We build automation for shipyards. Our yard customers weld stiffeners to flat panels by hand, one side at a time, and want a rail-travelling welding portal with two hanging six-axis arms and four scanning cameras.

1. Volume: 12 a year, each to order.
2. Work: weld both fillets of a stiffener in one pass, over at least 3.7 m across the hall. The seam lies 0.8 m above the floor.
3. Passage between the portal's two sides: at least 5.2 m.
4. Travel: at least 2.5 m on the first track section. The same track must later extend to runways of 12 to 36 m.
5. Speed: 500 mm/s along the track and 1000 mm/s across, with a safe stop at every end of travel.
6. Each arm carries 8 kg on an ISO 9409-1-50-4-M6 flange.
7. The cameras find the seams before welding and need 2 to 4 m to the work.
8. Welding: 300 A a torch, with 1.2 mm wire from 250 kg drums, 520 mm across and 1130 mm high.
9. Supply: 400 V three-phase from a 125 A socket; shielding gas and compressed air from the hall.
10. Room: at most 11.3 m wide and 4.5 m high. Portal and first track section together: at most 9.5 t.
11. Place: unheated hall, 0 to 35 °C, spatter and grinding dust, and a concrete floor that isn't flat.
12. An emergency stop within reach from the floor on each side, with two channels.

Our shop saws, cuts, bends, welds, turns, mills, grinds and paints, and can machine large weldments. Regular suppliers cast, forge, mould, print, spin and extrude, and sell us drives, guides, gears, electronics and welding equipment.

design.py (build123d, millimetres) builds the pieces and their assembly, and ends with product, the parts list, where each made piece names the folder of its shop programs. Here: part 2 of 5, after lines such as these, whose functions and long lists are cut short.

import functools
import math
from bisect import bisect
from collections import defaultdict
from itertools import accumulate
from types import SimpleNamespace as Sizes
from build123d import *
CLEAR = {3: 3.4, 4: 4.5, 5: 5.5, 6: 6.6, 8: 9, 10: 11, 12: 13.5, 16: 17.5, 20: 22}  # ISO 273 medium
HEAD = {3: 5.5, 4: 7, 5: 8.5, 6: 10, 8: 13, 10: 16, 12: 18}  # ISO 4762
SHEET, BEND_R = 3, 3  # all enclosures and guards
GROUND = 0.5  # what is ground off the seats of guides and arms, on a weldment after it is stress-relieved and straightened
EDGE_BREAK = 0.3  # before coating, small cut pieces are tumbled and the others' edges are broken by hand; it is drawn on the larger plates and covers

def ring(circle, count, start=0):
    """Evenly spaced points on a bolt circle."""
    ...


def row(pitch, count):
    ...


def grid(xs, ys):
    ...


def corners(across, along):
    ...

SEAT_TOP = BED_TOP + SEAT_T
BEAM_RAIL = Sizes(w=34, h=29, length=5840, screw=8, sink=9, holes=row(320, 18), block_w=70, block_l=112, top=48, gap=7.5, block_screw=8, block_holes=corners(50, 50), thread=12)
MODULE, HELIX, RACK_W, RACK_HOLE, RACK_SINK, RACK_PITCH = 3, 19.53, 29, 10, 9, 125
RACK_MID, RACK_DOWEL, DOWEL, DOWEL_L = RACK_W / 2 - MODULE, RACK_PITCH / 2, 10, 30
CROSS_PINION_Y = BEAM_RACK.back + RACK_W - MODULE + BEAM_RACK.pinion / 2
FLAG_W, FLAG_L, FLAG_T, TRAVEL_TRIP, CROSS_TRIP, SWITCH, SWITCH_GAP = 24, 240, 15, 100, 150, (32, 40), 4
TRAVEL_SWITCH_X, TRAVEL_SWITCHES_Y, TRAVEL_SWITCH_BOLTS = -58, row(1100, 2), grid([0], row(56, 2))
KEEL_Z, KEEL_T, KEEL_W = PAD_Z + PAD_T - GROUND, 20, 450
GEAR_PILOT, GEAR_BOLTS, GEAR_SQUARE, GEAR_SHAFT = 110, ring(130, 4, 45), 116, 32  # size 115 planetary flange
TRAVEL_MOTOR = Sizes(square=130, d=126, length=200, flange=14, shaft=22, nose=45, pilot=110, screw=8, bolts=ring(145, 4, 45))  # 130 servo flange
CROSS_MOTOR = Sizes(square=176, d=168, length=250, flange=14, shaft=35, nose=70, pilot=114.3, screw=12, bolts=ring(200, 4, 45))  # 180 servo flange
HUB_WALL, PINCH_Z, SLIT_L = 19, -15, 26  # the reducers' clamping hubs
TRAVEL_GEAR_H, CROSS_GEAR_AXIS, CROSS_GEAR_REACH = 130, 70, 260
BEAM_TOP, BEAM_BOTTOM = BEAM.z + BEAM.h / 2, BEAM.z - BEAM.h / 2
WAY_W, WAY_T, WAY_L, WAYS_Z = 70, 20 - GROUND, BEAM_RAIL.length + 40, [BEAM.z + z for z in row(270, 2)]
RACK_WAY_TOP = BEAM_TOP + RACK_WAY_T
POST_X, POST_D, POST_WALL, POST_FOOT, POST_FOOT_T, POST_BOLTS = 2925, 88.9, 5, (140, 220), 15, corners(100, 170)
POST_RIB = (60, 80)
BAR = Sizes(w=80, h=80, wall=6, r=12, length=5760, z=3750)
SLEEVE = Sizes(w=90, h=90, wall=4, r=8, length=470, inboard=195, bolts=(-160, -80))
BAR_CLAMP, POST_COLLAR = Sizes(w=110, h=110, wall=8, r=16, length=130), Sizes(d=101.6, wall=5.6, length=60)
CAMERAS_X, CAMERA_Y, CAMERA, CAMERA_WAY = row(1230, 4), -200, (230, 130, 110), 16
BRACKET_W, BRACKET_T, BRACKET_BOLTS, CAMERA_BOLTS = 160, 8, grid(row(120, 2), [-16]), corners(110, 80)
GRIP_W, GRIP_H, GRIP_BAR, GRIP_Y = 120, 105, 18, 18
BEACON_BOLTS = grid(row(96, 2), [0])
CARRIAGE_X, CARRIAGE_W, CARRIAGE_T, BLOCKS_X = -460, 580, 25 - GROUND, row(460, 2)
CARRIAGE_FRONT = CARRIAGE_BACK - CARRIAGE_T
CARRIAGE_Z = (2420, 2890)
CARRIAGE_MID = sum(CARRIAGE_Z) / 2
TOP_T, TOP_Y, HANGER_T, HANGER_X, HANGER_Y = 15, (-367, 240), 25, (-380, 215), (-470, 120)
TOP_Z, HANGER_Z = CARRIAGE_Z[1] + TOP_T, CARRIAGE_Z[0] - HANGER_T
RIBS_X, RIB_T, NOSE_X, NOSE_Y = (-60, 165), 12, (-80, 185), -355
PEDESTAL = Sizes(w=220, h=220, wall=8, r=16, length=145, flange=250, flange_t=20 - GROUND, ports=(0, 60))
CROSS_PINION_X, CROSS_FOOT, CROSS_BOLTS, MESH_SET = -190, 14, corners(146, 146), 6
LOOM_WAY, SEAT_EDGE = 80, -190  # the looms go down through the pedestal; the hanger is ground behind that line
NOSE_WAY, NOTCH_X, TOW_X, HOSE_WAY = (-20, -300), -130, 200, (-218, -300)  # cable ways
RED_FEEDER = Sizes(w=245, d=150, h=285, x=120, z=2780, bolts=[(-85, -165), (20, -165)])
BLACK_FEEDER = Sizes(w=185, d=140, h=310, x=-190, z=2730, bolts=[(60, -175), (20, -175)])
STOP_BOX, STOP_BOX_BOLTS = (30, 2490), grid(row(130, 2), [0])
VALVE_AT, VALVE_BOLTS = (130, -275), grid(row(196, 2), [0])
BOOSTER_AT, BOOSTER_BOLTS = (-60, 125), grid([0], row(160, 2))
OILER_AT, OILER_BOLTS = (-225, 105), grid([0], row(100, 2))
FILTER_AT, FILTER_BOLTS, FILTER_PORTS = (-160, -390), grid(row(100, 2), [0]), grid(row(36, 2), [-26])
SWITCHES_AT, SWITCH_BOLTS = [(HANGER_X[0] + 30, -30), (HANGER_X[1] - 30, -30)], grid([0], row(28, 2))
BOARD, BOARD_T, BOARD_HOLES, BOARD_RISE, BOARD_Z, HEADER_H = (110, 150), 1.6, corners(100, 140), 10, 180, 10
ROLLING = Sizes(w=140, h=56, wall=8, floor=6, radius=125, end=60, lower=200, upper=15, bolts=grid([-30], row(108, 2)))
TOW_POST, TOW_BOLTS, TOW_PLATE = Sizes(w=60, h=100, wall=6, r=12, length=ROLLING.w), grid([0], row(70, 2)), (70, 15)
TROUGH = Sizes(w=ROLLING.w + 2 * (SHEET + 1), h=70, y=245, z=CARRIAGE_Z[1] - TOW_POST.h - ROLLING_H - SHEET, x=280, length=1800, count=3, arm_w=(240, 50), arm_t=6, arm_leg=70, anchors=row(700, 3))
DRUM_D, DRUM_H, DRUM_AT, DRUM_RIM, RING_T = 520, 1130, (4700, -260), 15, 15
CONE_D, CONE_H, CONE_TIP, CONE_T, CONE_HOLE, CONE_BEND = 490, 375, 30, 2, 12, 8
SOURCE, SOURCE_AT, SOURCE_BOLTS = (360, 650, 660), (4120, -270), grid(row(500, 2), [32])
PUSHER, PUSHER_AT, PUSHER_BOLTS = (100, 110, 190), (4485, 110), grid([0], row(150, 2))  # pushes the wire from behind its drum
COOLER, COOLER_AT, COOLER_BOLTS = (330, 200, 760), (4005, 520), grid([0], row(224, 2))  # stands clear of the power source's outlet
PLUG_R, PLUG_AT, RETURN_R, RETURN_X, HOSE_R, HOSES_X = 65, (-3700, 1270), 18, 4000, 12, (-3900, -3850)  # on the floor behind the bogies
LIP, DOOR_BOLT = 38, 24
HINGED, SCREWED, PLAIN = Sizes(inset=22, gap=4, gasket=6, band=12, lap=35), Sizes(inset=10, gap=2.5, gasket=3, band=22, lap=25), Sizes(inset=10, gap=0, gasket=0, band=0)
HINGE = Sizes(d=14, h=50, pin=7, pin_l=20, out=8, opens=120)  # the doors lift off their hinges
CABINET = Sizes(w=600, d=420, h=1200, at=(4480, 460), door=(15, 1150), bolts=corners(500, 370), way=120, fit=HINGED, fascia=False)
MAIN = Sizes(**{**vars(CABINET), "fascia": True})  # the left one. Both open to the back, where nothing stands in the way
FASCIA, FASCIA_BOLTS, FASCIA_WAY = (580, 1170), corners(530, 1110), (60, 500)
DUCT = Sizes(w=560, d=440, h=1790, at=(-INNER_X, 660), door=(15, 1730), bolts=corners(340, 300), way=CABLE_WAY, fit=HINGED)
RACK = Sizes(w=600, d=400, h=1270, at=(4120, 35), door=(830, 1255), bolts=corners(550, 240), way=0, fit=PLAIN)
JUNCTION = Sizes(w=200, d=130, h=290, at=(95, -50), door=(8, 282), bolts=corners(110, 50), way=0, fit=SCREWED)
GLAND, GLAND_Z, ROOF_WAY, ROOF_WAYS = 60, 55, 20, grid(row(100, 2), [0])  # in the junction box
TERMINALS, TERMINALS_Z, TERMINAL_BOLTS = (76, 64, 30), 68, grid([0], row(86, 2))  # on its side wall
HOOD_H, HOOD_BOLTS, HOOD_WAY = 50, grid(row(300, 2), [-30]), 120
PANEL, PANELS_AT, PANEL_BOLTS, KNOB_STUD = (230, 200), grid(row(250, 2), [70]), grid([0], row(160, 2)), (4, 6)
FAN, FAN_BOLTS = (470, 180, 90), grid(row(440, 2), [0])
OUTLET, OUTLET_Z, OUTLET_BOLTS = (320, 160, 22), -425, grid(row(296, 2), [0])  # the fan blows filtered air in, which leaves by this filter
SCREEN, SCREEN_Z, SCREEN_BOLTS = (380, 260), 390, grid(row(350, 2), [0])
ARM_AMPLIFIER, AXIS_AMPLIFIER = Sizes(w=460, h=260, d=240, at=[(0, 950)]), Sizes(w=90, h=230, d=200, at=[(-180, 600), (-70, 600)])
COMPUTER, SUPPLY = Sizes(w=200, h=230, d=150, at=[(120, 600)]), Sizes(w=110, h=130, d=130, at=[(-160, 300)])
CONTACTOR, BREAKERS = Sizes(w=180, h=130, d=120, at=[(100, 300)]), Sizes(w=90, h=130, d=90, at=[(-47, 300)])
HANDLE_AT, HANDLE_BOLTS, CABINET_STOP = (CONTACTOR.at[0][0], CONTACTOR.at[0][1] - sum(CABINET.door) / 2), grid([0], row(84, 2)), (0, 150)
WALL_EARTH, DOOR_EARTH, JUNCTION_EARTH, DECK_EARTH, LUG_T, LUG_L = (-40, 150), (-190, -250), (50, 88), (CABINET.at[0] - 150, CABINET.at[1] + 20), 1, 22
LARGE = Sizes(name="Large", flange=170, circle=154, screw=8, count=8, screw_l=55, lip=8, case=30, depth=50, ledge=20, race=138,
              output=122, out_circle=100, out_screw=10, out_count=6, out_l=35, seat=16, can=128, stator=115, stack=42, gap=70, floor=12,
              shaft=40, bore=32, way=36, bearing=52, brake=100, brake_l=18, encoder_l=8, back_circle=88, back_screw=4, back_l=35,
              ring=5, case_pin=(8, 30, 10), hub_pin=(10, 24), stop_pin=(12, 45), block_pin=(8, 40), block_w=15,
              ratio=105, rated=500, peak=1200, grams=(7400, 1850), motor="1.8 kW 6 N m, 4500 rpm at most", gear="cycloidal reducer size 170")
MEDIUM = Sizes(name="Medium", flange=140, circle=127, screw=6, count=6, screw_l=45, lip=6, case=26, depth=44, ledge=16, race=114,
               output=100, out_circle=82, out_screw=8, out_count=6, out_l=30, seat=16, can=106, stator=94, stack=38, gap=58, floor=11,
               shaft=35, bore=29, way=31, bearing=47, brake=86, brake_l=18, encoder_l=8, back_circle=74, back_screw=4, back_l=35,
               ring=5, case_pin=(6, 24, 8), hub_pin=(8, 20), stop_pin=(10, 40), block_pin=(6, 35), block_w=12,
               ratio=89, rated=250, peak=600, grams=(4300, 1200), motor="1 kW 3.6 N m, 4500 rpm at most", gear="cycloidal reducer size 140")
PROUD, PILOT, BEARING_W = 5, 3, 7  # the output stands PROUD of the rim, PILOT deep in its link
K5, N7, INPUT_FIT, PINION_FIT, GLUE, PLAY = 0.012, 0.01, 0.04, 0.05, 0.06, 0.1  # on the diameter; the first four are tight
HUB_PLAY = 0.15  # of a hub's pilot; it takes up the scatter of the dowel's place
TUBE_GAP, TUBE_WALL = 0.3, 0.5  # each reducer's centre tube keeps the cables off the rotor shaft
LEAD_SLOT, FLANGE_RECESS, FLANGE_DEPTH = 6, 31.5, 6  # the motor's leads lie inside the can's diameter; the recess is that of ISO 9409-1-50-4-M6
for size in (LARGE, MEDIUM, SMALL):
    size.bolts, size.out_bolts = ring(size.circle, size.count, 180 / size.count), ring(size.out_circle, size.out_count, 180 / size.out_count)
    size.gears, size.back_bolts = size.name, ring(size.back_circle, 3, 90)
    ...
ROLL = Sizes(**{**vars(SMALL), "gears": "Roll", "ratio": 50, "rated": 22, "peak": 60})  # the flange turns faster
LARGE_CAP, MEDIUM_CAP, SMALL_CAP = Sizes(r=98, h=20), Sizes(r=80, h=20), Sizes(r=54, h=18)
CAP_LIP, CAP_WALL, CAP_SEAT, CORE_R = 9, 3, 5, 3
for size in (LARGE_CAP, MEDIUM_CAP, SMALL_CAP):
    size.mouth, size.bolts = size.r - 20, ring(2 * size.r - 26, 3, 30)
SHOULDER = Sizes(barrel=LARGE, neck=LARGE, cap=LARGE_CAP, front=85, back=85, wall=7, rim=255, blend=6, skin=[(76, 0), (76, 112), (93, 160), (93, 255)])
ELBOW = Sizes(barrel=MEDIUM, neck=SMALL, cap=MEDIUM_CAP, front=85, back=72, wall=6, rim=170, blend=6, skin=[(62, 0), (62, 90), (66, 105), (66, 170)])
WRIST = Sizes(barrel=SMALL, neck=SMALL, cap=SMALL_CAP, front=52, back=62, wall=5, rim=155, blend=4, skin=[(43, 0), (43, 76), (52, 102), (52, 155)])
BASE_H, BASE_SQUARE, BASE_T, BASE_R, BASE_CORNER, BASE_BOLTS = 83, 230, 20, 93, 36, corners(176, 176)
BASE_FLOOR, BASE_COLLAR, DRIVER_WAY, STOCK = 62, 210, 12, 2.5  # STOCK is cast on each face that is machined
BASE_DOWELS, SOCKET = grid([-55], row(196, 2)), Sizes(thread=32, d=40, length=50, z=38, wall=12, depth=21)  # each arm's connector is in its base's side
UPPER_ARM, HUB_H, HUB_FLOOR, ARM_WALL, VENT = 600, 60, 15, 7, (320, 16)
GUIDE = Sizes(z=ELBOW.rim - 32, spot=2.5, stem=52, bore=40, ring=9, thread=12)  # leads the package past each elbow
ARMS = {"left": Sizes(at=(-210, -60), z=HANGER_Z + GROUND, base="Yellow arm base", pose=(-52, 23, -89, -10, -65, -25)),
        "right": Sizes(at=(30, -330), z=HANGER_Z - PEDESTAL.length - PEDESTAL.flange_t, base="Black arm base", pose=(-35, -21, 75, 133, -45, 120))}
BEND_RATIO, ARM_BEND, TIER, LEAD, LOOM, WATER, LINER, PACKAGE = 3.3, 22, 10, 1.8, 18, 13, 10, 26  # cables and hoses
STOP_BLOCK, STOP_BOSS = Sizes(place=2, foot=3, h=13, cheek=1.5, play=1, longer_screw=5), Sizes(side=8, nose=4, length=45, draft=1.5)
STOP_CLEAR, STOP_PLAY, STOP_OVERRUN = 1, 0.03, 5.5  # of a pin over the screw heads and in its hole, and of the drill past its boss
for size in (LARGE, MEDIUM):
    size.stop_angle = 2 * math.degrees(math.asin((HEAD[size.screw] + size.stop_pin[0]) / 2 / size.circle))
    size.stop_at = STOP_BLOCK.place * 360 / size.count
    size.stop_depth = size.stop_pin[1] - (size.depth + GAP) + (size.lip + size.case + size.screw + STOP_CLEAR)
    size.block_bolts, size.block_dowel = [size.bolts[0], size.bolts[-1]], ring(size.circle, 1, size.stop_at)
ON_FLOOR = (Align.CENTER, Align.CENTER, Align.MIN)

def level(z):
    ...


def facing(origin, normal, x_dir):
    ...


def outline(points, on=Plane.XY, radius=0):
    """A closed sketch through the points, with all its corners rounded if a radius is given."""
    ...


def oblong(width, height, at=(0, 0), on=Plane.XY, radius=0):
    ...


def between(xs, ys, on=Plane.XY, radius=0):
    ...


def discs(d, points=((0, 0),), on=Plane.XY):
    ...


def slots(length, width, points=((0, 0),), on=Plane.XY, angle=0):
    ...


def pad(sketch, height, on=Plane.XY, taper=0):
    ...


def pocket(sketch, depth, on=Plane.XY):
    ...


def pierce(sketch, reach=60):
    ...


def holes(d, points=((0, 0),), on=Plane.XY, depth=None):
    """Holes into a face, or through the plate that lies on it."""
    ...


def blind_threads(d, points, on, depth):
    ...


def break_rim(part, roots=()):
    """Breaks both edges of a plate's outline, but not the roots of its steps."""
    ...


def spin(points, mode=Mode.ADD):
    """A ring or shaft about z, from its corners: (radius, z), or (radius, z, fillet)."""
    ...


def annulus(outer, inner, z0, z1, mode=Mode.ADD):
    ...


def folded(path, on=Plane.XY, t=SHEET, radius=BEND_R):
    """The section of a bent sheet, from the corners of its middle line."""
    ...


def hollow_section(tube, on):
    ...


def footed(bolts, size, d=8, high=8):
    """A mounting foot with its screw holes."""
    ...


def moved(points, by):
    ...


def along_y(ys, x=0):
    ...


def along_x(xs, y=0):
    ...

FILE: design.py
def make_post_collar():
    with BuildPart() as part:
        annulus(POST_COLLAR.d, POST_COLLAR.d - 2 * POST_COLLAR.wall, 0, POST_COLLAR.length)
    return part.part


def make_post_rib():
    with BuildPart() as part:
        pad(outline([(0, 0), (POST_RIB[0], 0), (POST_RIB[0], 25), (15, POST_RIB[1]), (0, POST_RIB[1])]), BRACKET_T)
    return part.part


def make_sleeve():
    """x = 0 is the post's axis; the bar comes in from -x."""
    on = Plane.YZ.offset(-SLEEVE.inboard)
    with BuildPart() as part:
        pad(hollow_section(SLEEVE, on), SLEEVE.length, on)
        holes(CLEAR[6], along_x(SLEEVE.bolts), level(10 - SLEEVE.h / 2), 10)
        holes(40, on=level(10 - SLEEVE.h / 2), depth=10)
        holes(4, BEACON_BOLTS, level(SLEEVE.h / 2), 10)
        holes(16, on=level(SLEEVE.h / 2), depth=10)
    return part.part


def make_bar_clamp():
    """Stiffens the sleeve's mouth; x = 0 is the post's axis."""
    on = Plane.YZ.offset(-SLEEVE.inboard)
    with BuildPart() as part:
        pad(hollow_section(BAR_CLAMP, on), BAR_CLAMP.length, on)
        holes(CLEAR[6], along_x(SLEEVE.bolts), level(BAR_CLAMP.wall - BAR_CLAMP.h / 2), BAR_CLAMP.wall)
    return part.part


def make_tube_plug():
    inner = SLEEVE.w - 2 * SLEEVE.wall + 0.04  # its ribs take up the tube's tolerance
    with BuildPart() as part:
        pad(oblong(SLEEVE.w, SLEEVE.h, radius=SLEEVE.r), 5)
        pad(oblong(inner, inner, radius=SLEEVE.r - SLEEVE.wall), -18)
        pocket(oblong(inner - 6, inner - 6), 18)
    return part.part


def make_camera_bar():
    with BuildPart() as part:
        extrude(hollow_section(BAR, Plane.YZ), amount=BAR.length / 2, both=True)
        holes(6, along_x([side * (POST_X + x) for x in SLEEVE.bolts for side in (-1, 1)]), level(10 - BAR.h / 2), 10)
        for x in CAMERAS_X:
            holes(6, moved(BRACKET_BOLTS, (x, 0)), level(BAR.h / 2), 10)
        holes(CAMERA_WAY, along_x(CAMERAS_X), Plane.XZ.offset(BAR.w / 2), 10)
    return part.part


def make_camera_bracket():
    with BuildPart() as part:
        pad(between((-BRACKET_W / 2, BRACKET_W / 2), (CAMERA_Y - CAMERA[1] / 2 + 10, BAR.w / 2 + 5), radius=12), BRACKET_T)
        holes(CLEAR[6], BRACKET_BOLTS)
        holes(CLEAR[6], moved(CAMERA_BOLTS, (0, CAMERA_Y)))
    return part.part


def make_grip():
    half, inner = GRIP_W / 2, GRIP_W / 2 - GRIP_BAR
    with BuildPart() as part:
        pad(outline([(-half - 18, 0), (half + 18, 0), (half, 35), (half, GRIP_H), (-half, GRIP_H), (-half, 35)]), BRACKET_T)
        fillet(part.edges().filter_by(Axis.Z).group_by(Axis.Y)[-1], 15)
        pierce(between((-inner, inner), (35, GRIP_H - GRIP_BAR), radius=8))
    return part.part


def make_camera():
    with BuildPart() as part:
        pad(oblong(*CAMERA[:2], radius=10), -CAMERA[2])
        chamfer(part.edges().group_by(Axis.Z)[0], 4)
        back = facing((0, CAMERA[1] / 2, -40), (0, 1, 0), (1, 0, 0))
        pad(discs(20, on=back), 25, back)  # M12 Ethernet socket
        holes(6, CAMERA_BOLTS, depth=12)
    return part.part


def make_camera_lens():
    with BuildPart() as part:
        spin([(0, 0), (44, 0), (44, -15), (54, -20), (54, -72), (50, -75), (44, -75), (44, -68), (0, -66)])
    return part.part


def make_beacon_base():
    with BuildPart() as part:
        pad(oblong(120, 80, radius=20), 6)
        spin([(0, 6), (38, 6), (38, 85), (52, 92), (52, 104), (42, 112), (0, 112)])
        holes(CLEAR[4], BEACON_BOLTS)
    return part.part


def make_beacon_lens():
    with BuildPart() as part:
        annulus(84, 78, 112, 200)
    return part.part


def make_beacon_sounder():
    with BuildPart() as part:
        pad(discs(78, on=level(200)), 5)
        pad(discs(84, on=level(200)), 75)
        fillet(part.edges().sort_by(Axis.Z)[-1], 36)
    return part.part


# ---------------------------------------------------------------- carriage


def block_spots():
    return [p for x in BLOCKS_X for z in WAYS_Z for p in moved(BEAM_RAIL.block_holes, (x, z - CARRIAGE_MID))]


def make_carriage_plate(stock=0):
    with BuildPart() as part:
        pad(oblong(CARRIAGE_W, CARRIAGE_Z[1] - CARRIAGE_Z[0], on=level(-stock)), CARRIAGE_T + stock)
        holes(CLEAR[8], block_spots())
        pierce(oblong(50, 56, (NOTCH_X, CARRIAGE_Z[0] - CARRIAGE_MID), radius=10))
        holes(8, moved(BLACK_FEEDER.bolts, (BLACK_FEEDER.x, BLACK_FEEDER.z - CARRIAGE_MID)))
        break_rim(part)
    return part.part


def make_carriage_top():
    with BuildPart() as part:
        pad(between((-CARRIAGE_W / 2, CARRIAGE_W / 2), (CARRIAGE_FRONT - 15, TOP_Y[1]), radius=15), TOP_T)
        pad(between((NOSE_X[0], NOSE_X[1] + 65), (TOP_Y[0], 0), radius=5), TOP_T)
        pad(between((TOW_X - 50, TOW_X + 50), (0, TROUGH.y + ROLLING.w / 2), radius=15), TOP_T)  # tows the chain
        at = (CROSS_PINION_X, CROSS_PINION_Y)
        holes(GEAR_PILOT + MESH_SET + 1, [at])
        holes(8, moved(CROSS_BOLTS, at))
        holes(8, moved(JUNCTION.bolts, JUNCTION.at) + moved(VALVE_BOLTS, VALVE_AT) + moved(BOOSTER_BOLTS, BOOSTER_AT) + moved(OILER_BOLTS, OILER_AT))
        holes(GLAND, [NOSE_WAY])
        holes(CLEAR[8], moved(TOW_BOLTS, (TOW_X, TROUGH.y)))
        break_rim(part)
    return part.part


def make_hanger(ground=True):
    """The shelf under the beam from which the arms hang."""
    left, right = ARMS["left"].at, ARMS["right"].at
    with BuildPart() as part:
        pad(outline([(HANGER_X[0], HANGER_Y[1]), (HANGER_X[0], -60), (-350, -185), (-290, -250), (-220, HANGER_Y[0]), (HANGER_X[1], HANGER_Y[0]), (HANGER_X[1], HANGER_Y[1])], radius=15), HANGER_T)
        holes(16, moved(BASE_BOLTS, left))
        holes(DOWEL, moved(BASE_DOWELS, left))
        holes(LOOM_WAY, [(right[0], right[1] + 30)])
        holes(PACKAGE + 10, [HOSE_WAY])
        holes(8, moved(FILTER_BOLTS, FILTER_AT))
        holes(CLEAR[4], [p for at in SWITCHES_AT for p in moved(SWITCH_BOLTS, at)])
        holes(18, moved(FILTER_PORTS, FILTER_AT))
        if ground:
            pocket(between((HANGER_X[0] - 5, HANGER_X[1] + 5), (SEAT_EDGE, HANGER_Y[1] + 5), level(GROUND)), GROUND)
        break_rim(part)
    return part.part


def make_carriage_rib():
    with BuildPart() as part:
        pad(oblong(CARRIAGE_FRONT - NOSE_Y, CARRIAGE_Z[1] - CARRIAGE_Z[0]), RIB_T)
        pierce(slots(130, 60, [(0, -140)], angle=90))
    return part.part


def make_nose_plate():
    with BuildPart() as part:
        pad(between(NOSE_X, [z - CARRIAGE_MID for z in CARRIAGE_Z]), RIB_T)
        holes(8, moved(RED_FEEDER.bolts, (RED_FEEDER.x, RED_FEEDER.z - CARRIAGE_MID)))
        holes(5, moved(STOP_BOX_BOLTS, (STOP_BOX[0], STOP_BOX[1] - CARRIAGE_MID)))
        holes(20, [(STOP_BOX[0], STOP_BOX[1] - CARRIAGE_MID)])
        break_rim(part)
    return part.part


def make_pedestal():
    with BuildPart() as part:
        pad(hollow_section(PEDESTAL, Plane.XY), PEDESTAL.length)
        pierce(discs(40, along_x(PEDESTAL.ports, PEDESTAL.length / 2), Plane.YZ.offset(PEDESTAL.w / 2)), 20)
    return part.part


def make_pedestal_flange(stock=0):
    with BuildPart() as part:
        pad(oblong(PEDESTAL.flange, PEDESTAL.flange, on=level(-stock), radius=20), PEDESTAL.flange_t + stock)
        holes(16, BASE_BOLTS)
        holes(DOWEL, BASE_DOWELS)
        break_rim(part)
    return part.part


def make_servo_case(motor):
    """The flange's face is z = 0, and the shaft points to -z."""
    with BuildPart() as part:
        pad(oblong(motor.square, motor.square, radius=10), motor.flange)
        pad(discs(motor.d), motor.length - 80)
        pad(discs(motor.pilot), -4)
        for z in range(50, motor.length - 95, 35):
            annulus(motor.d + 2, motor.d - 6, z, z + 5, Mode.SUBTRACT)
        holes(motor.shaft + 0.1, on=level(motor.length), depth=motor.length + 5)
        holes(71, on=level(motor.length - 109), depth=motor.length - 138)
        holes(CLEAR[motor.screw], motor.bolts, level(motor.flange), motor.flange)
        holes(HEAD[motor.screw] + 2, motor.bolts, level(motor.length), motor.length - motor.flange)
    return part.part


def make_servo_brake(motor):
    with BuildPart() as part:
        annulus(motor.d + 2, motor.shaft + 0.1, motor.length - 80, motor.length - 35)
    return part.part


def make_servo_encoder(motor):
    with BuildPart() as part:
        pad(discs(motor.d - 4, on=level(motor.length - 35)), 35)
        fillet(part.edges().sort_by(Axis.Z)[-1], 8)
    return part.part


def make_servo_rotor(motor):
    with BuildPart() as part:
        pad(discs(motor.shaft, on=level(-motor.nose)), motor.nose + motor.length - 37)
        pad(discs(70, on=level(29.5)), motor.length - 139)
    return part.part


def pinch_seat(motor):
    """Where the head of the clamping hub's screw bears."""
    return Pos(motor.shaft / 2 + 7, 6, PINCH_Z) * Rot(-90, 0, 0)


def servo_seat(motor, on):
    """The reducer's flange for the motor, on that face."""
    pad(oblong(motor.square, motor.square, on=on, radius=10), -22, on)
    holes(motor.pilot + 0.1, on=on, depth=5)
    holes(motor.shaft + 2 * HUB_WALL + 0.1, on=on, depth=motor.nose + 6)
    holes(12, on=Plane(on.location * pinch_seat(motor)).offset(100), depth=100)  # way for the key
    holes(motor.screw, motor.bolts, on, 20)


def gear_nose():
    pad(discs(GEAR_PILOT), -12)
    holes(GEAR_SHAFT + 0.1, on=level(20), depth=32)


CROSS_SERVO = facing((-CROSS_GEAR_REACH, 0, CROSS_GEAR_AXIS), (-1, 0, 0), (0, 1, 0))
TRAVEL_SERVO = level(TRAVEL_GEAR_H)


def make_travel_reducer():
    with BuildPart() as part:
        pad(discs(GEAR_SQUARE - 2), TRAVEL_GEAR_H)
        pad(oblong(GEAR_SQUARE, GEAR_SQUARE, radius=8), 30)
        holes(8, GEAR_BOLTS, level(20), 20)
        gear_nose()
        servo_seat(TRAVEL_MOTOR, TRAVEL_SERVO)
        holes(90.1, on=level(TRAVEL_GEAR_H - TRAVEL_MOTOR.nose - 6), depth=TRAVEL_GEAR_H - TRAVEL_MOTOR.nose - 26)
    return part.part


def make_travel_output():
    reach = KEEL_Z - SEAT_TOP - 2
    with BuildPart() as part:
        pad(discs(90, on=level(20.1)), TRAVEL_GEAR_H - TRAVEL_MOTOR.nose - 26.2)  # planet carrier
        pad(discs(GEAR_SHAFT + PINION_FIT, on=level(-reach)), reach + 21)
        pad(between((0, GEAR_SHAFT / 2 + 3), (-5, 5), level(-reach)), RACK_W - 2)  # key
    return part.part


def make_cross_reducer():
    with BuildPart() as part:
        pad(oblong(GEAR_SQUARE, GEAR_SQUARE, radius=8), CROSS_GEAR_AXIS + 62)
        pad(discs(96, on=CROSS_SERVO), 40 - CROSS_GEAR_REACH, CROSS_SERVO)
        pad(discs(150, on=CROSS_SERVO), -150, CROSS_SERVO)
        footed(CROSS_BOLTS, 24, high=CROSS_FOOT)
        pocket(slots(CLEAR[8] + MESH_SET, CLEAR[8], CROSS_BOLTS, level(CROSS_FOOT), 90), CROSS_FOOT)  # these set the pinion's mesh
        gear_nose()
        servo_seat(CROSS_MOTOR, CROSS_SERVO)
        holes(CROSS_MOTOR.shaft + 2 * HUB_WALL + 0.1, on=CROSS_SERVO, depth=CROSS_GEAR_REACH - 40)
        holes(90.1, on=level(CROSS_GEAR_AXIS + 30), depth=CROSS_GEAR_AXIS + 10)
    return part.part


def make_cross_output():
    reach = TOP_Z - RACK_WAY_TOP - 2
    with BuildPart() as part:
        pad(discs(90, on=level(20.1)), CROSS_GEAR_AXIS + 9.8)  # bevel wheel and planet carrier
        pad(discs(GEAR_SHAFT + PINION_FIT, on=level(-reach)), reach + 21)
        pad(between((0, GEAR_SHAFT / 2 + 3), (-5, 5), level(-reach)), RACK_W - 2)  # key
    return part.part


def make_reducer_input(motor, length):
    """The sun shaft with its clamping hub for the motor's shaft."""
    with BuildPart() as part:
        pad(discs(motor.shaft + 2 * HUB_WALL, on=level(-6)), 6 - length)
        holes(motor.shaft, on=level(-6), depth=motor.nose - 5)
        pocket(between((0, motor.shaft + HUB_WALL), (-1, 1), level(-6)), SLIT_L)
        seat = Plane(pinch_seat(motor))
        holes(11, on=seat.offset(40), depth=40)
        holes(CLEAR[6], on=seat, depth=6)
        holes(6, on=seat, depth=45)
    return part.part


FEEDER_PANEL = oblong(130, 56, (20, -35), level(RED_FEEDER.d), 12)


def make_feeder(feeder, chamfered):
    """Its back is z = 0."""
    with BuildPart() as part:
        pad(oblong(feeder.w, feeder.h, radius=16), feeder.d)
        if chamfered:
            chamfer(part.edges().group_by(Axis.Z)[-1], 14)
            pad(oblong(feeder.w - 70, feeder.h - 90, on=level(feeder.d), radius=20), 20, taper=25)
            pocket(between((-feeder.w, 12), (-feeder.h, feeder.h), level(12)), 12)  # clears the block screws
        else:
            fillet(part.edges().group_by(Axis.Z)[-1], 12)
            pocket(oblong(feeder.w - 60, 90, (0, 65), level(feeder.d), 8), 3)
            pocket(FEEDER_PANEL, 3)
            pocket(slots(70, 6, along_y([-100 + y for y in row(12, 4)], 35), level(feeder.d)), 4)  # grille
        xs = sorted(x for x, y in feeder.bolts)
        pad(between((xs[0] - 18, xs[1] + 18), (feeder.bolts[0][1] - 16, 0), radius=6), 8)
        holes(CLEAR[8], feeder.bolts)
    return part.part


def make_feeder_panel():
    with BuildPart() as part:
        pad(FEEDER_PANEL, -3)
        pad(FEEDER_PANEL, 10)
        pad(discs(34, along_x((-12, 52), -35), level(RED_FEEDER.d + 10)), 14)
    return part.part


def make_valve_block():
    with BuildPart() as part:
        pad(oblong(170, 150, radius=15), 175)
        fillet(part.edges().group_by(Axis.Z)[-1], 12)
        pad(discs(12, [(20, 0)]), 270)  # stem of the flow adjuster
        pad(discs(24, [(20, 0)], level(265)), 24)
        gauge = Plane.XZ.offset(75)
        pad(discs(54, [(-20, 115)], gauge), 12, gauge)
        footed(VALVE_BOLTS, 26)
    return part.part


def make_wire_booster():
    with BuildPart() as part:
        extrude(between((-70, 70), (0, 140), Plane.XZ), amount=60, both=True)
        extrude(discs(140, [(0, 140)], Plane.XZ), amount=60, both=True)
        footed(BOOSTER_BOLTS, 30)
    return part.part


def make_wire_pusher():
    """The wire comes in at its top and leaves by its foot."""
    with BuildPart() as part:
        pad(oblong(*PUSHER[:2], radius=10), PUSHER[2])
        fillet(part.edges().group_by(Axis.Z)[-1], 8)
        pad(discs(22), PUSHER[2] + 20)
        footed(PUSHER_BOLTS, 30)
    return part.part


def make_oiler():
    with BuildPart() as part:
        spin([(0, 0), (38, 0), (38, 170), (28, 185), (12, 185), (12, 215), (0, 215)])
        footed(OILER_BOLTS, 26)
    return part.part


def make_gas_filter():
    """Its two ports are in its foot."""
    with BuildPart() as part:
        pad(oblong(76, 76, radius=10), 130)
        pad(discs(62), 200)
        footed(FILTER_BOLTS, 26)
    return part.part


def make_filter_bowl():
    with BuildPart() as part:
        pad(discs(66, on=level(200)), 85)
        fillet(part.edges().sort_by(Axis.Z)[-1], 22)
    return part.part


def make_stop_box():
    with BuildPart() as part:
        pad(oblong(105, 130, radius=12), 55)
        footed(STOP_BOX_BOLTS, 22, 5)
    return part.part


def make_stop_button():
    with BuildPart() as part:
        spin([(0, 55), (15, 55), (15, 70), (34, 72), (34, 82), (20, 90), (0, 92)])
    return part.part


def make_cross_switch():
    """Stands on the hanger and looks up."""
    with BuildPart() as part:
        pad(oblong(*SWITCH, radius=3), BEAM_BOTTOM - FLAG_T - SWITCH_GAP - CARRIAGE_Z[0])
        holes(4, SWITCH_BOLTS, level(8), 8)
    return part.part


def make_travel_switch():
    """Hangs under the keel and looks down."""
    with BuildPart() as part:
        pad(oblong(*SWITCH, radius=3), KEEL_Z - SWITCH_GAP - FLAG_T - SEAT_TOP)
        footed(TRAVEL_SWITCH_BOLTS, 14, 4, 10)
    return part.part


def make_arm_connector():
    """A keyed socket that is screwed into the base's side, with the loom's plug on it."""
    r = SOCKET.d / 2
    with BuildPart() as part:
        spin([(0, -SOCKET.wall), (SOCKET.thread / 2, -SOCKET.wall), (SOCKET.thread / 2, 0), (r, 0), (r, 6), (r - 3, 6), (r - 3, 12), (r, 12), (r, 30), (r - 4, SOCKET.length), (0, SOCKET.length)])
    return part.part


def make_hose_guide():
    """A slide ring on a stem; the hose runs through it along y."""
    eye = facing((0, 0, GUIDE.stem + GUIDE.ring), BACK, (1, 0, 0))
    with BuildPart() as part:
        pad(discs(8), -GUIDE.thread)
        pad(discs(16), GUIDE.stem - GUIDE.bore / 2 + 4)
        extrude(discs(GUIDE.bore + 2 * GUIDE.ring, on=eye), amount=12, both=True)
        pierce(discs(GUIDE.bore, on=eye))
    return part.part


def make_bush(hole, sheet=SHEET):
    """A rubber grommet: its flange lies on z = 0, and its lip springs out behind the sheet."""
    # The membrane that seals round each cable is left out
    r, squeeze, lip = hole / 2, 0.3, 0.8
    with BuildPart() as part:
        spin([(r - 2, 3), (r + 3, 3), (r + 3, 0), (r + squeeze, 0), (r + squeeze, -sheet), (r + lip, -sheet), (r - 0.5, -sheet - 2), (r - 2, -sheet - 2)])
    return part.part


def make_board():
    with BuildPart() as part:
        pad(oblong(*BOARD), BOARD_T)
        holes(3.2, BOARD_HOLES)
    return part.part


# ---------------------------------------------------------------- enclosures and deck equipment


def door_size(box):
    return box.w - 2 * box.fit.inset, box.door[1] - box.door[0]


def door_bolts(box):
    """From the door's middle: the four studs that hold it, or the two beside it for its clamps."""
    width, height = door_size(box)
    return grid([width / 2 + HINGE.out], row(height - 400, 2)) if box.fit is HINGED else corners(box.w - 2 * DOOR_BOLT, height - 60)


def sill_height(box):
    return box.h - SHEET - box.door[1] + box.fit.lap


def sills(box):
    """The undersides of the two strips that close the door's frame."""
    return SHEET, box.door[1] - box.fit.lap


def back_wall(box):
    """The inside of the back wall, seen through the door."""
    return Plane.XZ.offset(SHEET - box.d / 2)


def side_wall(box):
    """The outside of the wall that looks to +x."""
    return Plane.YZ.offset(box.w / 2)


def unit_bolts(unit):
    return along_y(row(unit.h + 24, 2))

def make_shell(box):
    """Back, sides and two lips for the door, which looks to -y."""
    x, y = (box.w - SHEET) / 2, (box.d - SHEET) / 2
    lip, back = box.w / 2 - LIP, back_wall(box)
    with BuildPart() as part:
        pad(folded([(-lip, -y), (-x, -y), (-x, y), (x, y), (x, -y), (lip, -y)], level(SHEET)), box.h - 2 * SHEET)
        holes(5, moved(door_bolts(box), (0, sum(box.door) / 2)), Plane.XZ.offset(box.d / 2), SHEET)  # 5 mm holes take pressed-in studs
        if box in (CABINET, MAIN):
            for unit in (ARM_AMPLIFIER, AXIS_AMPLIFIER, COMPUTER, SUPPLY, CONTACTOR, BREAKERS):
                holes(5, [p for at in unit.at for p in moved(unit_bolts(unit), at)], back, SHEET)
            holes(5, [WALL_EARTH], back, SHEET)
        if box is MAIN:
            holes(5, moved(FASCIA_BOLTS, (0, box.h / 2)), back, SHEET)
            holes(16, [(-FASCIA_WAY[0], box.h / 2 + FASCIA_WAY[1])], back, SHEET)
        if box is JUNCTION:
            holes(5, [JUNCTION_EARTH], back, SHEET)
            holes(5, moved(TERMINAL_BOLTS, (0, TERMINALS_Z)), side_wall(box), SHEET)
            holes(3, moved(BOARD_HOLES, (0, BOARD_Z)), back, SHEET)
            holes(GLAND, [(0, GLAND_Z)], back, SHEET)
            pierce(discs(GLAND, [(0, GLAND_Z)], Plane.YZ.offset(-box.w / 2)), 2 * SHEET)
        if box is RACK:  # these let out the power source's air
            pierce(slots(420, 16, along_y([400 + z for z in row(36, 17)]), back), 2 * SHEET)
        if box is DUCT:
            pierce(discs(CLEAR[5], moved(HOOD_BOLTS, (0, box.h)), Plane.YZ), box.w)
    return part.part


def make_sill(box):
    with BuildPart() as part:
        pad(between((LIP - box.w / 2, box.w / 2 - LIP), (0, sill_height(box))), SHEET)
    return part.part


def make_gasket(box):
    """Stuck inside the door, and drawn as thick as it is free."""
    width, height = (size - 4 for size in door_size(box))
    with BuildPart() as part:
        pad(oblong(width, height, radius=6), -box.fit.gasket)
        pierce(oblong(width - 2 * box.fit.band, height - 2 * box.fit.band))
        if box.fit is SCREWED:
            holes(CLEAR[5], door_bolts(box))
    return part.part


def make_hinge_pin():
    """Welded to the frame, which lies at +y; its fin stops the open door."""
    with BuildPart() as part:
        pad(discs(HINGE.d), -HINGE.h)
        pad(between((-6, 6), (0, HINGE.out)), -HINGE.h)
        face = HINGE.out - HINGED.gap - SHEET
        pad(between((0, HINGE.out + 6), (face - 6, face), Plane.XY.rotated((0, 0, -HINGE.opens))), -HINGE.h)
        pad(discs(HINGE.pin), HINGE.pin_l)
    return part.part


def make_hinge_eye():
    """Its leaf is welded on the door's outside."""
    face = HINGE.out - HINGED.gap - SHEET
    with BuildPart() as part:
        pad(discs(HINGE.d), HINGE.h)
        pad(between((0, HINGE.out + 20), (face - 4, face)), HINGE.h)
        holes(HINGE.pin + 0.1, on=level(HINGE.pin_l + 1), depth=HINGE.pin_l + 1)
    return part.part


def make_clamp_post():
    with BuildPart() as part:
        pad(discs(12), HINGED.gap + SHEET)
        pad(discs(9), HINGED.gap + SHEET + 9)
        holes(5, on=level(14.5), depth=14.5)
    return part.part


def make_clamp_wing():
    """Turned by a square key; its ramp draws the door onto its gasket."""
    seat, ramp = level(HINGED.gap + SHEET), HINGED.gasket - HINGED.gap + 1
    with BuildPart() as part:
        wing = slots(40, 14, [(-13, 0)], seat.offset(ramp))
        pad(wing, 11 - ramp)
        pad(wing, -ramp, taper=60)
        pad(discs(14, on=seat), ramp)
        pad(oblong(7, 7, on=seat), 18)
        holes(9.1, on=seat.offset(9.1), depth=9.1)
    return part.part


def make_floor(box):
    with BuildPart() as part:
        pad(oblong(box.w, box.d, radius=BEND_R + SHEET), SHEET)
        holes(CLEAR[8], box.bolts)
        if box.way:
            holes(box.way)
        if box is RACK:
            pierce(oblong(box.w - 100, box.d, (0, -15)))
    return part.part


def make_roof(box):
    with BuildPart() as part:
        pad(oblong(box.w, box.d, radius=BEND_R + SHEET), SHEET)
        if box is CABINET:
            holes(5, FAN_BOLTS)
            pierce(oblong(FAN[0] - 130, FAN[1] - 60, radius=15))
        if box is JUNCTION:
            holes(ROOF_WAY, ROOF_WAYS)
        break_rim(part)
    return part.part


def make_door(box):
    with BuildPart() as part:
        pad(oblong(*door_size(box), radius=8), SHEET)
        if box.fit is not HINGED:
            holes(CLEAR[5], door_bolts(box))
        if box is CABINET:
            holes(5, moved(HANDLE_BOLTS, HANDLE_AT) + moved(STOP_BOX_BOLTS, CABINET_STOP) + moved(OUTLET_BOLTS, (0, OUTLET_Z)) + [DOOR_EARTH])
            holes(22, [HANDLE_AT, CABINET_STOP])
            pierce(oblong(OUTLET[0] - 70, OUTLET[1] - 30, (0, OUTLET_Z), radius=8))
        if box is RACK:
            for at in PANELS_AT:
                holes(5, moved(PANEL_BOLTS, at))
                pierce(oblong(PANEL[0] - 50, PANEL[1] - 70, at, radius=10))
        break_rim(part)
    return part.part


def make_fascia():
    """Carries the operator panel on the left cabinet's front."""
    with BuildPart() as part:
        pad(oblong(*FASCIA, radius=8), SHEET)
        holes(CLEAR[5], FASCIA_BOLTS)
        holes(5, moved(SCREEN_BOLTS, (0, SCREEN_Z)))
        holes(16, [FASCIA_WAY])
        break_rim(part)
    return part.part


def make_outlet_filter():
    with BuildPart() as part:
        pad(oblong(OUTLET[0] - 50, OUTLET[1], radius=8), OUTLET[2])
        pad(oblong(*OUTLET[:2], radius=8), 8)
        pierce(slots(OUTLET[0] - 80, 8, along_y(row(16, 8))))  # the filter mat behind the louvres is left out
        holes(CLEAR[5], OUTLET_BOLTS)
    return part.part


def make_rack_panel():
    with BuildPart() as part:
        pad(oblong(*PANEL, radius=10), SHEET)
        holes(CLEAR[5], PANEL_BOLTS)
        holes(KNOB_STUD[0])
    return part.part


def make_panel_lock():
    with BuildPart() as part:
        spin([(0, 0), (22, 0), (20, 5), (0, 5)])
        pad(discs(KNOB_STUD[0]), -KNOB_STUD[1])
        pad(slots(36, 9, on=level(5), angle=90), 12)
    return part.part


def make_duct_hood(edge=EDGE_BREAK):
    """A lid with four skirts; z = 0 is its underside."""
    x, y, top = (DUCT.w + SHEET) / 2, (DUCT.d + SHEET) / 2 + 0.5, SHEET / 2
    flat = BEND_R + SHEET / 2 + 2
    with BuildPart() as part:
        extrude(folded([(-x, -HOOD_H), (-x, top), (x, top), (x, -HOOD_H)], Plane.XZ), amount=y - flat, both=True)
        extrude(folded([(-y, -HOOD_H), (-y, top), (y, top), (y, -HOOD_H)], Plane.YZ), amount=x - flat, both=True)
        pierce(discs(CLEAR[5], HOOD_BOLTS, Plane.YZ), DUCT.w)
        holes(CABINET.way, [(0, HOOD_WAY)])
        if edge:
            chamfer(part.faces().group_by(Axis.Z)[0].edges(), edge)
    return part.part


def make_cabinet_unit(unit):
    with BuildPart() as part:
        pad(oblong(unit.w, unit.h, radius=4), unit.d)
        pad(oblong(unit.w - 30, 24, (0, 30 - unit.h / 2), level(unit.d)), 14)  # plugs
        pad(oblong(40, unit.h + 44, radius=4), 3)
        holes(CLEAR[5], unit_bolts(unit), level(3), 3)
        if unit is CONTACTOR:
            pad(discs(10), CABINET.d - SHEET + HINGED.gap - 2)  # the main switch's shaft ends just behind the door
    return part.part


def make_switch_handle():
    """Its cup reaches through the door to the main switch's shaft, and lets the door open only when it is off."""
    with BuildPart() as part:
        pad(oblong(66, 66, radius=8), 22)
        pad(slots(62, 16, on=level(22)), 24)
        footed(HANDLE_BOLTS, 20, 5)
        pad(discs(20), -18)
        holes(12, on=level(-4), depth=14)
    return part.part


def make_terminal_block():
    with BuildPart() as part:
        pad(oblong(*TERMINALS[:2], radius=3), TERMINALS[2])
        footed(TERMINAL_BOLTS, 16, 5, 3)
    return part.part


def make_earth_lug():
    """Its lead comes in from -y."""
    with BuildPart() as part:
        pad(discs(11), LUG_T)
        pad(between((-3, 3), (-LUG_L, 0)), LUG_T)
        pad(between((-3, 3), (-LUG_L, -10)), 6)
        holes(CLEAR[5])
    return part.part


def make_fan_hood():
    with BuildPart() as part:
        pad(oblong(FAN[0] - 60, FAN[1], radius=10), FAN[2])
        fillet(part.edges().group_by(Axis.Z)[-1], 8)
        pad(oblong(FAN[0], FAN[1], radius=10), 8)
        pierce(between((-165, 165), (-FAN[1], -20), level(60)), 45)
        holes(CLEAR[5], FAN_BOLTS)
    return part.part


def make_fan_filter():
    with BuildPart() as part:
        pad(between((-165, 165), (-FAN[1] / 2, -20), level(15)), FAN[2] - 15)
    return part.part


def make_screen():
    with BuildPart() as part:
        pad(oblong(SCREEN[0] - 60, SCREEN[1], radius=10), 30)
        pocket(oblong(SCREEN[0] - 100, SCREEN[1] - 50, on=level(30)), 3)
        pad(oblong(*SCREEN, radius=10), 8)
        holes(CLEAR[5], SCREEN_BOLTS)
    return part.part


def make_cooler():
    front = Plane.XZ.offset(COOLER[1] / 2)
    with BuildPart() as part:
        pad(oblong(*COOLER[:2], radius=15), COOLER[2])
        fillet(part.edges().group_by(Axis.Z)[-1], 12)
        pocket(oblong(COOLER[0] - 70, 90, (0, COOLER[2] - 80), front, 10), 8, front)
        for face in (front, Plane.XZ.reverse().offset(COOLER[1] / 2)):  # its air goes through from front to back
            pocket(slots(COOLER[0] - 80, 10, along_y([face.y_dir.Z * (400 + z) for z in row(24, 14)]), face), 6, face)
        footed(COOLER_BOLTS, 24)
    return part.part


SOURCE_FRONT = Plane.XZ.offset(SOURCE[1] / 2)
BEZEL = outline([(-SOURCE[1] / 2, 390), (-SOURCE[1] / 2, SOURCE[2] - 60), (45 - SOURCE[1] / 2, SOURCE[2]), (80 - SOURCE[1] / 2, SOURCE[2]), (80 - SOURCE[1] / 2, 390)], Plane.YZ)


def source_block():
    w, h = SOURCE[0] / 2, SOURCE[2]
    extrude(outline([(-w, SHEET), (w, SHEET), (w, h - 35), (w - 35, h), (35 - w, h), (-w, h - 35)], Plane.XZ, 8), amount=SOURCE[1] / 2, both=True)


def corner_posts():
    """The frame that runs down both front corners."""
    with BuildSketch(SOURCE_FRONT) as sketch:
        with Locations(*along_x(row(SOURCE[0] - 24, 2), 225)):
            Rectangle(24, 330)
    return sketch.sketch


def make_power_source():
    with BuildPart() as part:
        source_block()
        pierce(between((-SOURCE[1], 80 - SOURCE[1] / 2), (390, SOURCE[2] + 10), Plane.YZ), SOURCE[0])
        pocket(corner_posts(), 80, SOURCE_FRONT)
        pocket(slots(SOURCE[0] - 80, 12, along_y([330 + z for z in row(24, 16)]), SOURCE_FRONT.offset(10 - SOURCE[1])), 10, SOURCE_FRONT)  # air outlet
        pocket(between((-SOURCE[0], SOURCE[0]), (SOURCE[1] / 2 - 60, SOURCE[1] / 2 - 56), level(SOURCE[2])), 3)  # seams of the cover
        for side in (-1, 1):
            pocket(oblong(4, SOURCE[1], (side * (SOURCE[0] / 2 - 50), 0), level(SOURCE[2])), 3)
        pocket(slots(130, 12, grid([x + side * 78 for x in row(22, 6) for side in (-1, 1)], [200]), SOURCE_FRONT, 90), 10, SOURCE_FRONT)  # air grille
        pocket(oblong(250, 40, (0, 350), SOURCE_FRONT, 15), 20, SOURCE_FRONT)  # grip
        for side in (-1, 1):
            wall = Plane.YZ.offset(side * SOURCE[0] / 2)
            pierce(discs(8, SOURCE_BOLTS, wall), 16)
    return part.part


def make_source_bezel():
    with BuildPart() as part:
        source_block()
        extrude(BEZEL, amount=SOURCE[0], both=True, mode=Mode.INTERSECT)
        pad(corner_posts(), -80, SOURCE_FRONT)
        pocket(oblong(150, 34, (0, SOURCE[2] - 34), SOURCE_FRONT, 12), 55, SOURCE_FRONT)  # carrying handle
        pocket(oblong(210, 140, (0, 500), SOURCE_FRONT, 12), 8, SOURCE_FRONT)
    return part.part


def make_source_panel():
    face = SOURCE_FRONT.offset(2)
    with BuildPart() as part:
        pad(oblong(208, 138, (0, 500), face, 12), -10, face)
        pocket(oblong(90, 50, (-10, 510), face), 3, face)
        pad(discs(30, [(70, 480)], face), 14, face)
    return part.part


def make_mains_plug():
    with BuildPart() as part:
        spin([(0, 0), (24, 0), (26, 50), (48, 90), (48, 190), (PLUG_R, 195), (PLUG_R, 230), (41, 230), (41, 300), (37, 300), (37, 235), (0, 235)])
    return part.part


def make_small_plug(r):
    with BuildPart() as part:
        spin([(0, 0), (0.7 * r, 0), (r, 2 * r), (r, 5 * r), (0.4 * r, 5 * r), (0.4 * r, 6.5 * r), (0, 6.5 * r)])
    return part.part


def make_drum():
    with BuildPart() as part:
        Cylinder(DRUM_D / 2, DRUM_H, align=ON_FLOOR)
        annulus(DRUM_D + 10, DRUM_D - 2, DRUM_H - 18, DRUM_H)  # rolled rim
        holes(CONE_D + 6, on=level(DRUM_H), depth=DRUM_RIM)
        holes(CONE_D - 30, on=level(DRUM_H), depth=250)
    return part.part


def make_cone():
    slope = math.atan2(CONE_H, (CONE_D - CONE_TIP) / 2)
    out, nose = (CONE_T * math.sin(slope), CONE_T * math.cos(slope)), CONE_T * math.tan(slope / 2)
    with BuildPart() as part:
        with BuildSketch(Plane.XZ):
            with BuildLine():
                inner = FilletPolyline((CONE_HOLE / 2, CONE_H), (CONE_TIP / 2, CONE_H), (CONE_D / 2, 0), radius=CONE_BEND)
                outer = FilletPolyline((CONE_HOLE / 2, CONE_H + CONE_T), (CONE_TIP / 2 + nose, CONE_H + CONE_T), (CONE_D / 2 + out[0], out[1]), radius=CONE_BEND + CONE_T)
                for end in (0, 1):
                    Line(inner @ end, outer @ end)
            make_face()
        revolve(axis=Axis.Z)
    return part.part


# ---------------------------------------------------------------- arm drives


def can_bore(size):
    """The inside of the can, from its mouth down. The bearing goes in from the back, where the brake clamps it against its shoulder."""
    seat, bearing, edge, shoulder = size.stator / 2 + GLUE / 2, (size.bearing - N7) / 2, 0.5, size.can_z + BEARING_W
    return [(seat + edge, size.lip), (seat, size.lip - edge), (seat, size.stack_z), (seat - 3, size.stack_z), (seat - 3, size.floor_z),
            (size.bearing / 2 - 2, size.floor_z), (size.bearing / 2 - 2, shoulder), (bearing, shoulder), (bearing, size.can_z + edge), (bearing + edge, size.can_z)]


def lead_slot(size):
    """The two ends of the slot that takes the motor's leads from the stator's end to the can's back."""
    return min(size.stator / 2 - 2, size.brake / 2 + 2), size.can / 2 + 2


def can_skin(size):
    """The outside of the can, from its back up."""
    r = size.can / 2 - PLAY / 2
    return [(r - 1, size.can_z), (r, size.can_z + 1), (r, 0), (size.flange / 2, 0), (size.flange / 2, size.lip)]


def make_can(size):
    with BuildPart() as part:
        spin(can_bore(size) + can_skin(size))
        holes(CLEAR[size.screw], size.bolts, level(size.lip), size.lip)
        holes(size.back_screw, size.back_bolts, level(size.floor_z), size.floor)
        holes(CLEAR[size.case_pin[0]], size.case_dowel, level(size.lip), size.lip)  # the dowel passes freely from housing to reducer
        inner, outer = lead_slot(size)
        pocket(slots(outer - inner + LEAD_SLOT, LEAD_SLOT, [((inner + outer) / 2, 0)], level(size.stack_z + 0.5)), size.stack_z + 0.5 - size.can_z)
    return part.part


def shaft_skin(size, stock=0):
    """From the encoder's end to the reducer's; with stock on the two seats that are ground."""
    back, seat, rotor, front = (size.shaft - 1) / 2, (size.shaft + K5) / 2 + stock, (size.shaft + 3) / 2, (size.shaft + 5 + INPUT_FIT) / 2 + stock
    shoulder, magnets = size.can_z + BEARING_W, -4
    return [(back - 0.3, size.end_z), (back, size.end_z + 0.3), (back, size.can_z), (seat, size.can_z + 0.7), (seat, shoulder), (rotor, shoulder), (rotor, magnets), (front, magnets),
            (front, size.tip_z - 0.3), (front - 0.3, size.tip_z)]


def make_rotor_shaft(size):
    with BuildPart() as part:
        spin(shaft_skin(size) + [(size.bore / 2, size.tip_z), (size.bore / 2, size.end_z)])
    return part.part


def make_stator(size):
    with BuildPart() as part:
        annulus(size.stator, size.gap + 1, size.stack_z, -2)
    return part.part


def make_rotor(size):
    with BuildPart() as part:
        annulus(size.gap, size.shaft + 3 + GLUE, size.stack_z + 2, -4)
    return part.part


def make_bearing_ring(size, outer):
    middle = (size.shaft + size.bearing) / 2
    with BuildPart() as part:
        annulus(*((size.bearing, middle + 0.05) if outer else (middle - 0.05, size.shaft)), size.can_z, size.can_z + BEARING_W)
    return part.part


def make_brake(size):
    with BuildPart() as part:
        annulus(size.brake, size.shaft + 8, size.brake_z, size.can_z)
        annulus(size.back_circle - 8, size.shaft, size.can_z - 6.2, size.can_z - 2.8, Mode.SUBTRACT)
        holes(CLEAR[size.back_screw], size.back_bolts, level(size.can_z), size.brake_l)
    return part.part


def make_brake_disc(size):
    with BuildPart() as part:
        annulus(size.shaft + 7, size.shaft - 1 + GLUE, size.brake_z + 2, size.can_z - 1)
        annulus(size.shaft + 4, size.shaft - 1 + GLUE, size.can_z - 1, size.can_z)  # holds the bearing's inner ring against the shaft's shoulder
        annulus(size.back_circle - 9, size.shaft + 6, size.can_z - 6, size.can_z - 3)
    return part.part


def make_encoder_head(size):
    with BuildPart() as part:
        annulus(size.brake, size.shaft + 15, size.end_z, size.brake_z)
        holes(CLEAR[size.back_screw], size.back_bolts, level(size.brake_z), size.encoder_l)
    return part.part


def make_encoder_ring(size):
    with BuildPart() as part:
        annulus(size.shaft + 14, size.shaft - 1 + GLUE, size.end_z + 0.5, size.brake_z - 0.5)
    return part.part


def make_gear_case(size):
    bore, sleeve, wall = size.output / 2 + 0.05, size.shaft / 2 + 6.05, size.lip + 3
    with BuildPart() as part:
        spin([(sleeve, size.lip - PILOT), (size.stator / 2, size.lip - PILOT), (size.stator / 2, size.lip), (size.flange / 2, size.lip), (size.flange / 2, size.lip + size.case),
              (size.race / 2, size.lip + size.case), (size.race / 2, size.depth), (bore, size.depth), (bore, wall), (sleeve, wall)])
        annulus(size.output + 5, size.output, size.depth - 9.05, size.depth - 3.95, Mode.SUBTRACT)  # race of the output bearing
        holes(CLEAR[size.screw], size.bolts, level(size.lip + size.case), size.case)
        holes(size.case_pin[0], size.case_dowel + (size.block_dowel if size in (LARGE, MEDIUM) else []), level(size.lip + size.case), size.case)
    return part.part


def block_steps(size):
    """Where a stop block steps down from its middle, and to what height: beside the tooth to that of the screw heads, and then to its feet."""
    return [(HEAD[size.screw] / 2 + STOP_BLOCK.cheek, size.screw), (size.block_bolts[0][1] - size.block_w / 2, STOP_BLOCK.foot)]


def block_hollows(size):
    """Diameter and places of the tooth's two hollow flanks, in which the stop pin beds."""
    d = size.stop_pin[0] + STOP_BLOCK.play
    turn = 2 * math.degrees(math.asin((HEAD[size.screw] + d) / 2 / size.circle))
    return d, ring(size.circle, 1, turn) + ring(size.circle, 1, -turn)


def make_stop_block(size):
    """An arc about the drive's axis, with its tooth on +x."""
    with BuildPart() as part:
        with BuildSketch():
            with BuildLine(mode=Mode.PRIVATE):
                arc = CenterArc((0, 0), size.circle / 2, -180 / size.count, 360 / size.count)
            SlotArc(arc, size.block_w)
        extrude(amount=STOP_BLOCK.h)
        for start, height in block_steps(size):
            for ys in ((start, size.circle), (-size.circle, -start)):
                pocket(between((0, size.circle), ys, level(STOP_BLOCK.h)), STOP_BLOCK.h - height)
        holes(*block_hollows(size), level(STOP_BLOCK.h), STOP_BLOCK.h - size.screw)
        holes(CLEAR[size.screw], size.block_bolts)
        holes(size.block_pin[0], [(size.circle / 2, 0)])
    return part.part


def out_thread(size):
    return size.out_l - size.ring - size.seat + PILOT + 3


def make_gear_output(size):
    sleeve, wall, roof = size.shaft / 2 + 6.05, size.lip + 3.1, size.tip_z + 6.1
    tube = size.bore / 2 - TUBE_GAP
    with BuildPart() as part:
        spin([(sleeve, wall), (size.output / 2, wall), (size.output / 2, size.top_z - 0.5), (size.output / 2 - 0.5, size.top_z),
              (tube - TUBE_WALL, size.top_z), (tube - TUBE_WALL, size.end_z - 1), (tube, size.end_z - 1), (tube, roof), (sleeve, roof)])
        annulus(size.output + 4.9, size.output - 1, size.depth - 9, size.depth - 4)
        holes(size.out_screw, size.out_bolts, level(size.top_z), out_thread(size))
        holes(size.hub_pin[0], size.hub_dowel, level(size.top_z), size.hub_pin[1] / 2)
        if size is ROLL:
            holes(FLANGE_RECESS, on=level(size.top_z), depth=FLANGE_DEPTH)
    return part.part


def make_gear_input(size):
    """The eccentric or the wave generator."""
    seat = (size.shaft + 5) / 2
    with BuildPart() as part:
        spin([(seat, 0), (size.shaft / 2 + 6, 0), (size.shaft / 2 + 6, size.tip_z + 6), (size.bore / 2, size.tip_z + 6), (size.bore / 2, size.tip_z), (seat, size.tip_z)])
    return part.part


# ---------------------------------------------------------------- arm links

TO_Y = Rot(-90, 0, 0)  # lays z along y


def seat_rows(size, rim, room, stock, past):
    """A drive's seat under a rim, as (radius, height) from outside in; with stock, as it is cast."""
    wide, tight, seat = size.flange / 2 + 0.5 - stock, size.can / 2 - stock, rim - size.depth
    return [(0, rim + past), (wide, rim + past), (wide, seat + stock, *([3] if stock else [])), (tight, seat + stock), (tight, seat - size.ledge), (room, seat - size.ledge - 3, CORE_R)]


def housing_skin(house, stock=0):
    """Barrel and neck as one body; with stock on the three rims, as it is cast."""
    r, neck = house.cap.r, house.skin[:-1] + [(house.skin[-1][0], house.rim + stock)]
    with BuildPart() as skin:
        barrel = [(0, -house.back - stock), (r, -house.back - stock), (r, house.front + stock), (0, house.front + stock)]
        revolve(outline([(y, -radius) for radius, y in barrel], Plane.YZ), Axis.Y)
        spin([(0, 0), neck[0], *[(*corner, 15) for corner in neck[1:-1]], neck[-1], (0, neck[-1][1])])
        fillet([e for e in skin.edges(Select.NEW) if e.geom_type != GeomType.LINE and e.geom_type != GeomType.CIRCLE], house.blend)
    return skin.part


def housing_room(house, stock=0, past=1):
    """The inside; with stock and prints, the core."""
    inner, cap = house.cap.r - house.wall, house.cap
    ledge = house.front - house.barrel.depth - house.barrel.ledge - 3
    with BuildPart() as barrel:
        lip = CAP_LIP - house.back
        spin(seat_rows(house.barrel, house.front, inner, stock, past) + [(inner, lip + 2, CORE_R), (cap.mouth, lip), (cap.mouth, -house.back - past), (0, -house.back - past)])
    with BuildPart() as room:
        under = house.rim - house.neck.depth - house.neck.ledge - 3
        rows = [(r - house.wall - 0.5, z) for r, z in reversed(house.skin) if z < under - 2]
        spin(seat_rows(house.neck, house.rim, rows[0][0], stock, past) + rows + [(0, 0)])
        with Locations(Pos(0, ledge - 1, 0) * TO_Y):
            Cylinder(cap.r - 1, house.front, align=ON_FLOOR, mode=Mode.SUBTRACT)  # the barrel's seat runs on under the neck
        add(TO_Y * barrel.part)
    return room.part


def drive_seats(house):
    """Where the barrel's and the neck's drive stand in a housing."""
    return Pos(0, house.front - house.barrel.depth, 0) * TO_Y, Pos(0, 0, house.rim - house.neck.depth)


def cap_seat(house):
    return Pos(0, -house.back, 0) * Rot(90, 0, 0)


GUIDE_SEAT = Pos(0, GUIDE.spot - ELBOW.skin[-1][0], GUIDE.z) * Rot(90, 0, 0)
SOCKET_SEAT = Pos(BASE_R, 0, SOCKET.z) * Rot(0, 90, 0)


def make_housing(house):
    with BuildPart() as part:
        add(housing_skin(house))
        add(housing_room(house), mode=Mode.SUBTRACT)
        for size, seat in zip((house.barrel, house.neck), drive_seats(house)):
            holes(size.screw, size.bolts, Plane(seat), size.ledge + 4)
            holes(size.case_pin[0], size.case_dowel, Plane(seat), size.ledge + 4)
        holes(4, house.cap.bolts, Plane(cap_seat(house)), CAP_LIP + 3)
        if house is ELBOW:
            blind_threads(8, [(0, 0)], Plane(GUIDE_SEAT), GUIDE.thread + 1)
            holes(20, on=Plane(GUIDE_SEAT).offset(5), depth=5)
    return part.part


def make_shoulder():
    return make_housing(SHOULDER)


def make_elbow():
    return make_housing(ELBOW)


def make_wrist():
    return make_housing(WRIST)


def section(x, y0, y1, z0, z1, mid, fullness):
    """A link's outline across x: widest at the parting, mid, from which both halves lean in by their draft."""
    y, half, edges, steps = (y0 + y1) / 2, (y1 - y0) / 2, [], 400
    for high in (z1 - mid, z0 - mid):
        lean = math.tan(math.radians(2)) * abs(high)
        turns = [k * math.pi / steps for k in range(steps + 1)]
        rise = [abs(math.sin(t)) ** (2 / fullness) if 0 < k < steps else 0 for k, t in enumerate(turns)]
        fine = [Vector(x, y + (half - lean * r) * math.copysign(abs(math.cos(t)) ** (2 / fullness), math.cos(t)), mid + high * r) for t, r in zip(turns, rise)]
        run = [0, *accumulate((b - a).length for a, b in zip(fine, fine[1:]))]
        spots = [(bisect(run, s := run[-1] * k / 12) - 1, s) for k in range(1, 12)]
        points = [fine[0], *(fine[i] + (fine[i + 1] - fine[i]) * ((s - run[i]) / (run[i + 1] - run[i])) for i, s in spots), fine[-1]]
        ways = [Vector(0, -lean, way * high).normalized() * (run[-1] / 12) for way in (1, -1)]
        edges.append(Edge.make_spline(points, ways, parameters=list(range(13)), scale=False))
    return Face(Wire(edges))


def lofted(rows, mid, fullness, wall=0):
    """A smooth body through rows (x, y0, y1, z0, z1); with a wall, the room inside it."""
    sections = []
    for k, now in enumerate(rows):
        a, b = rows[max(k - 1, 0)], rows[min(k + 1, len(rows) - 1)]
        sides = [now[i] + wall * math.hypot(1, (b[i] - a[i]) / (b[0] - a[0])) * (1 if i % 2 else -1) for i in range(1, 5)]
        sections.append(section(now[0], *sides, mid, fullness))
    with BuildPart() as body:
        loft(sections)
    return body.part


def hub_seat(size, stock=0, past=1):
    """Pilot and cable way of a hub that is screwed to a drive's output, as (radius, height) from that face."""
    way = size.way / 2
    if stock:
        return [(0, -past), (way - stock, -past), (way - stock, size.seat + stock)]
    pilot = size.output / 2 + HUB_PLAY / 2
    return [(0, -past), (pilot, -past), (pilot, PILOT), (way, PILOT), (way, size.seat)]


def screw_pad(size):
    return size.out_circle / 2 + HEAD[size.out_screw] / 2 + 2


def hub_holes(size, face, stops=()):
    """Screws, dowel and stop pins of a hub."""
    holes(CLEAR[size.out_screw], size.out_bolts, face.offset(size.seat), size.seat)
    holes(size.hub_pin[0], size.hub_dowel, face.offset(size.seat + STOCK + 1), size.seat + STOCK + 1)
    if stops:
        holes(size.stop_pin[0] + STOP_PLAY, stops, face.offset(size.stop_depth + STOP_OVERRUN), size.stop_depth + STOP_OVERRUN)


def make_load_ring(size):
    """Spreads the heads of a hub's screws on the casting, and keeps its dowel in."""
    outer = 2 * screw_pad(size) - 2
    with BuildPart() as part:
        annulus(outer, 2 * size.out_circle - outer, 0, size.ring)
        holes(CLEAR[size.out_screw], size.out_bolts)
    return part.part


def hub_room(size, cap, height, wall, floor, stock=0, past=1):
    inner = cap.r - wall - 1
    with BuildPart() as room:
        spin(hub_seat(size, stock, past) + [(screw_pad(size) - stock, size.seat + stock), (screw_pad(size) + size.seat - floor, floor), (inner, floor, CORE_R),
                                            (inner, height - CAP_LIP - 2, CORE_R), (cap.mouth, height - CAP_LIP), (cap.mouth, height + past), (0, height + past)])
    return room.part


UPPER_HUBS = [(LARGE, LARGE_CAP, Pos(0, 0, 0)), (MEDIUM, MEDIUM_CAP, Pos(UPPER_ARM, 0, 0))]
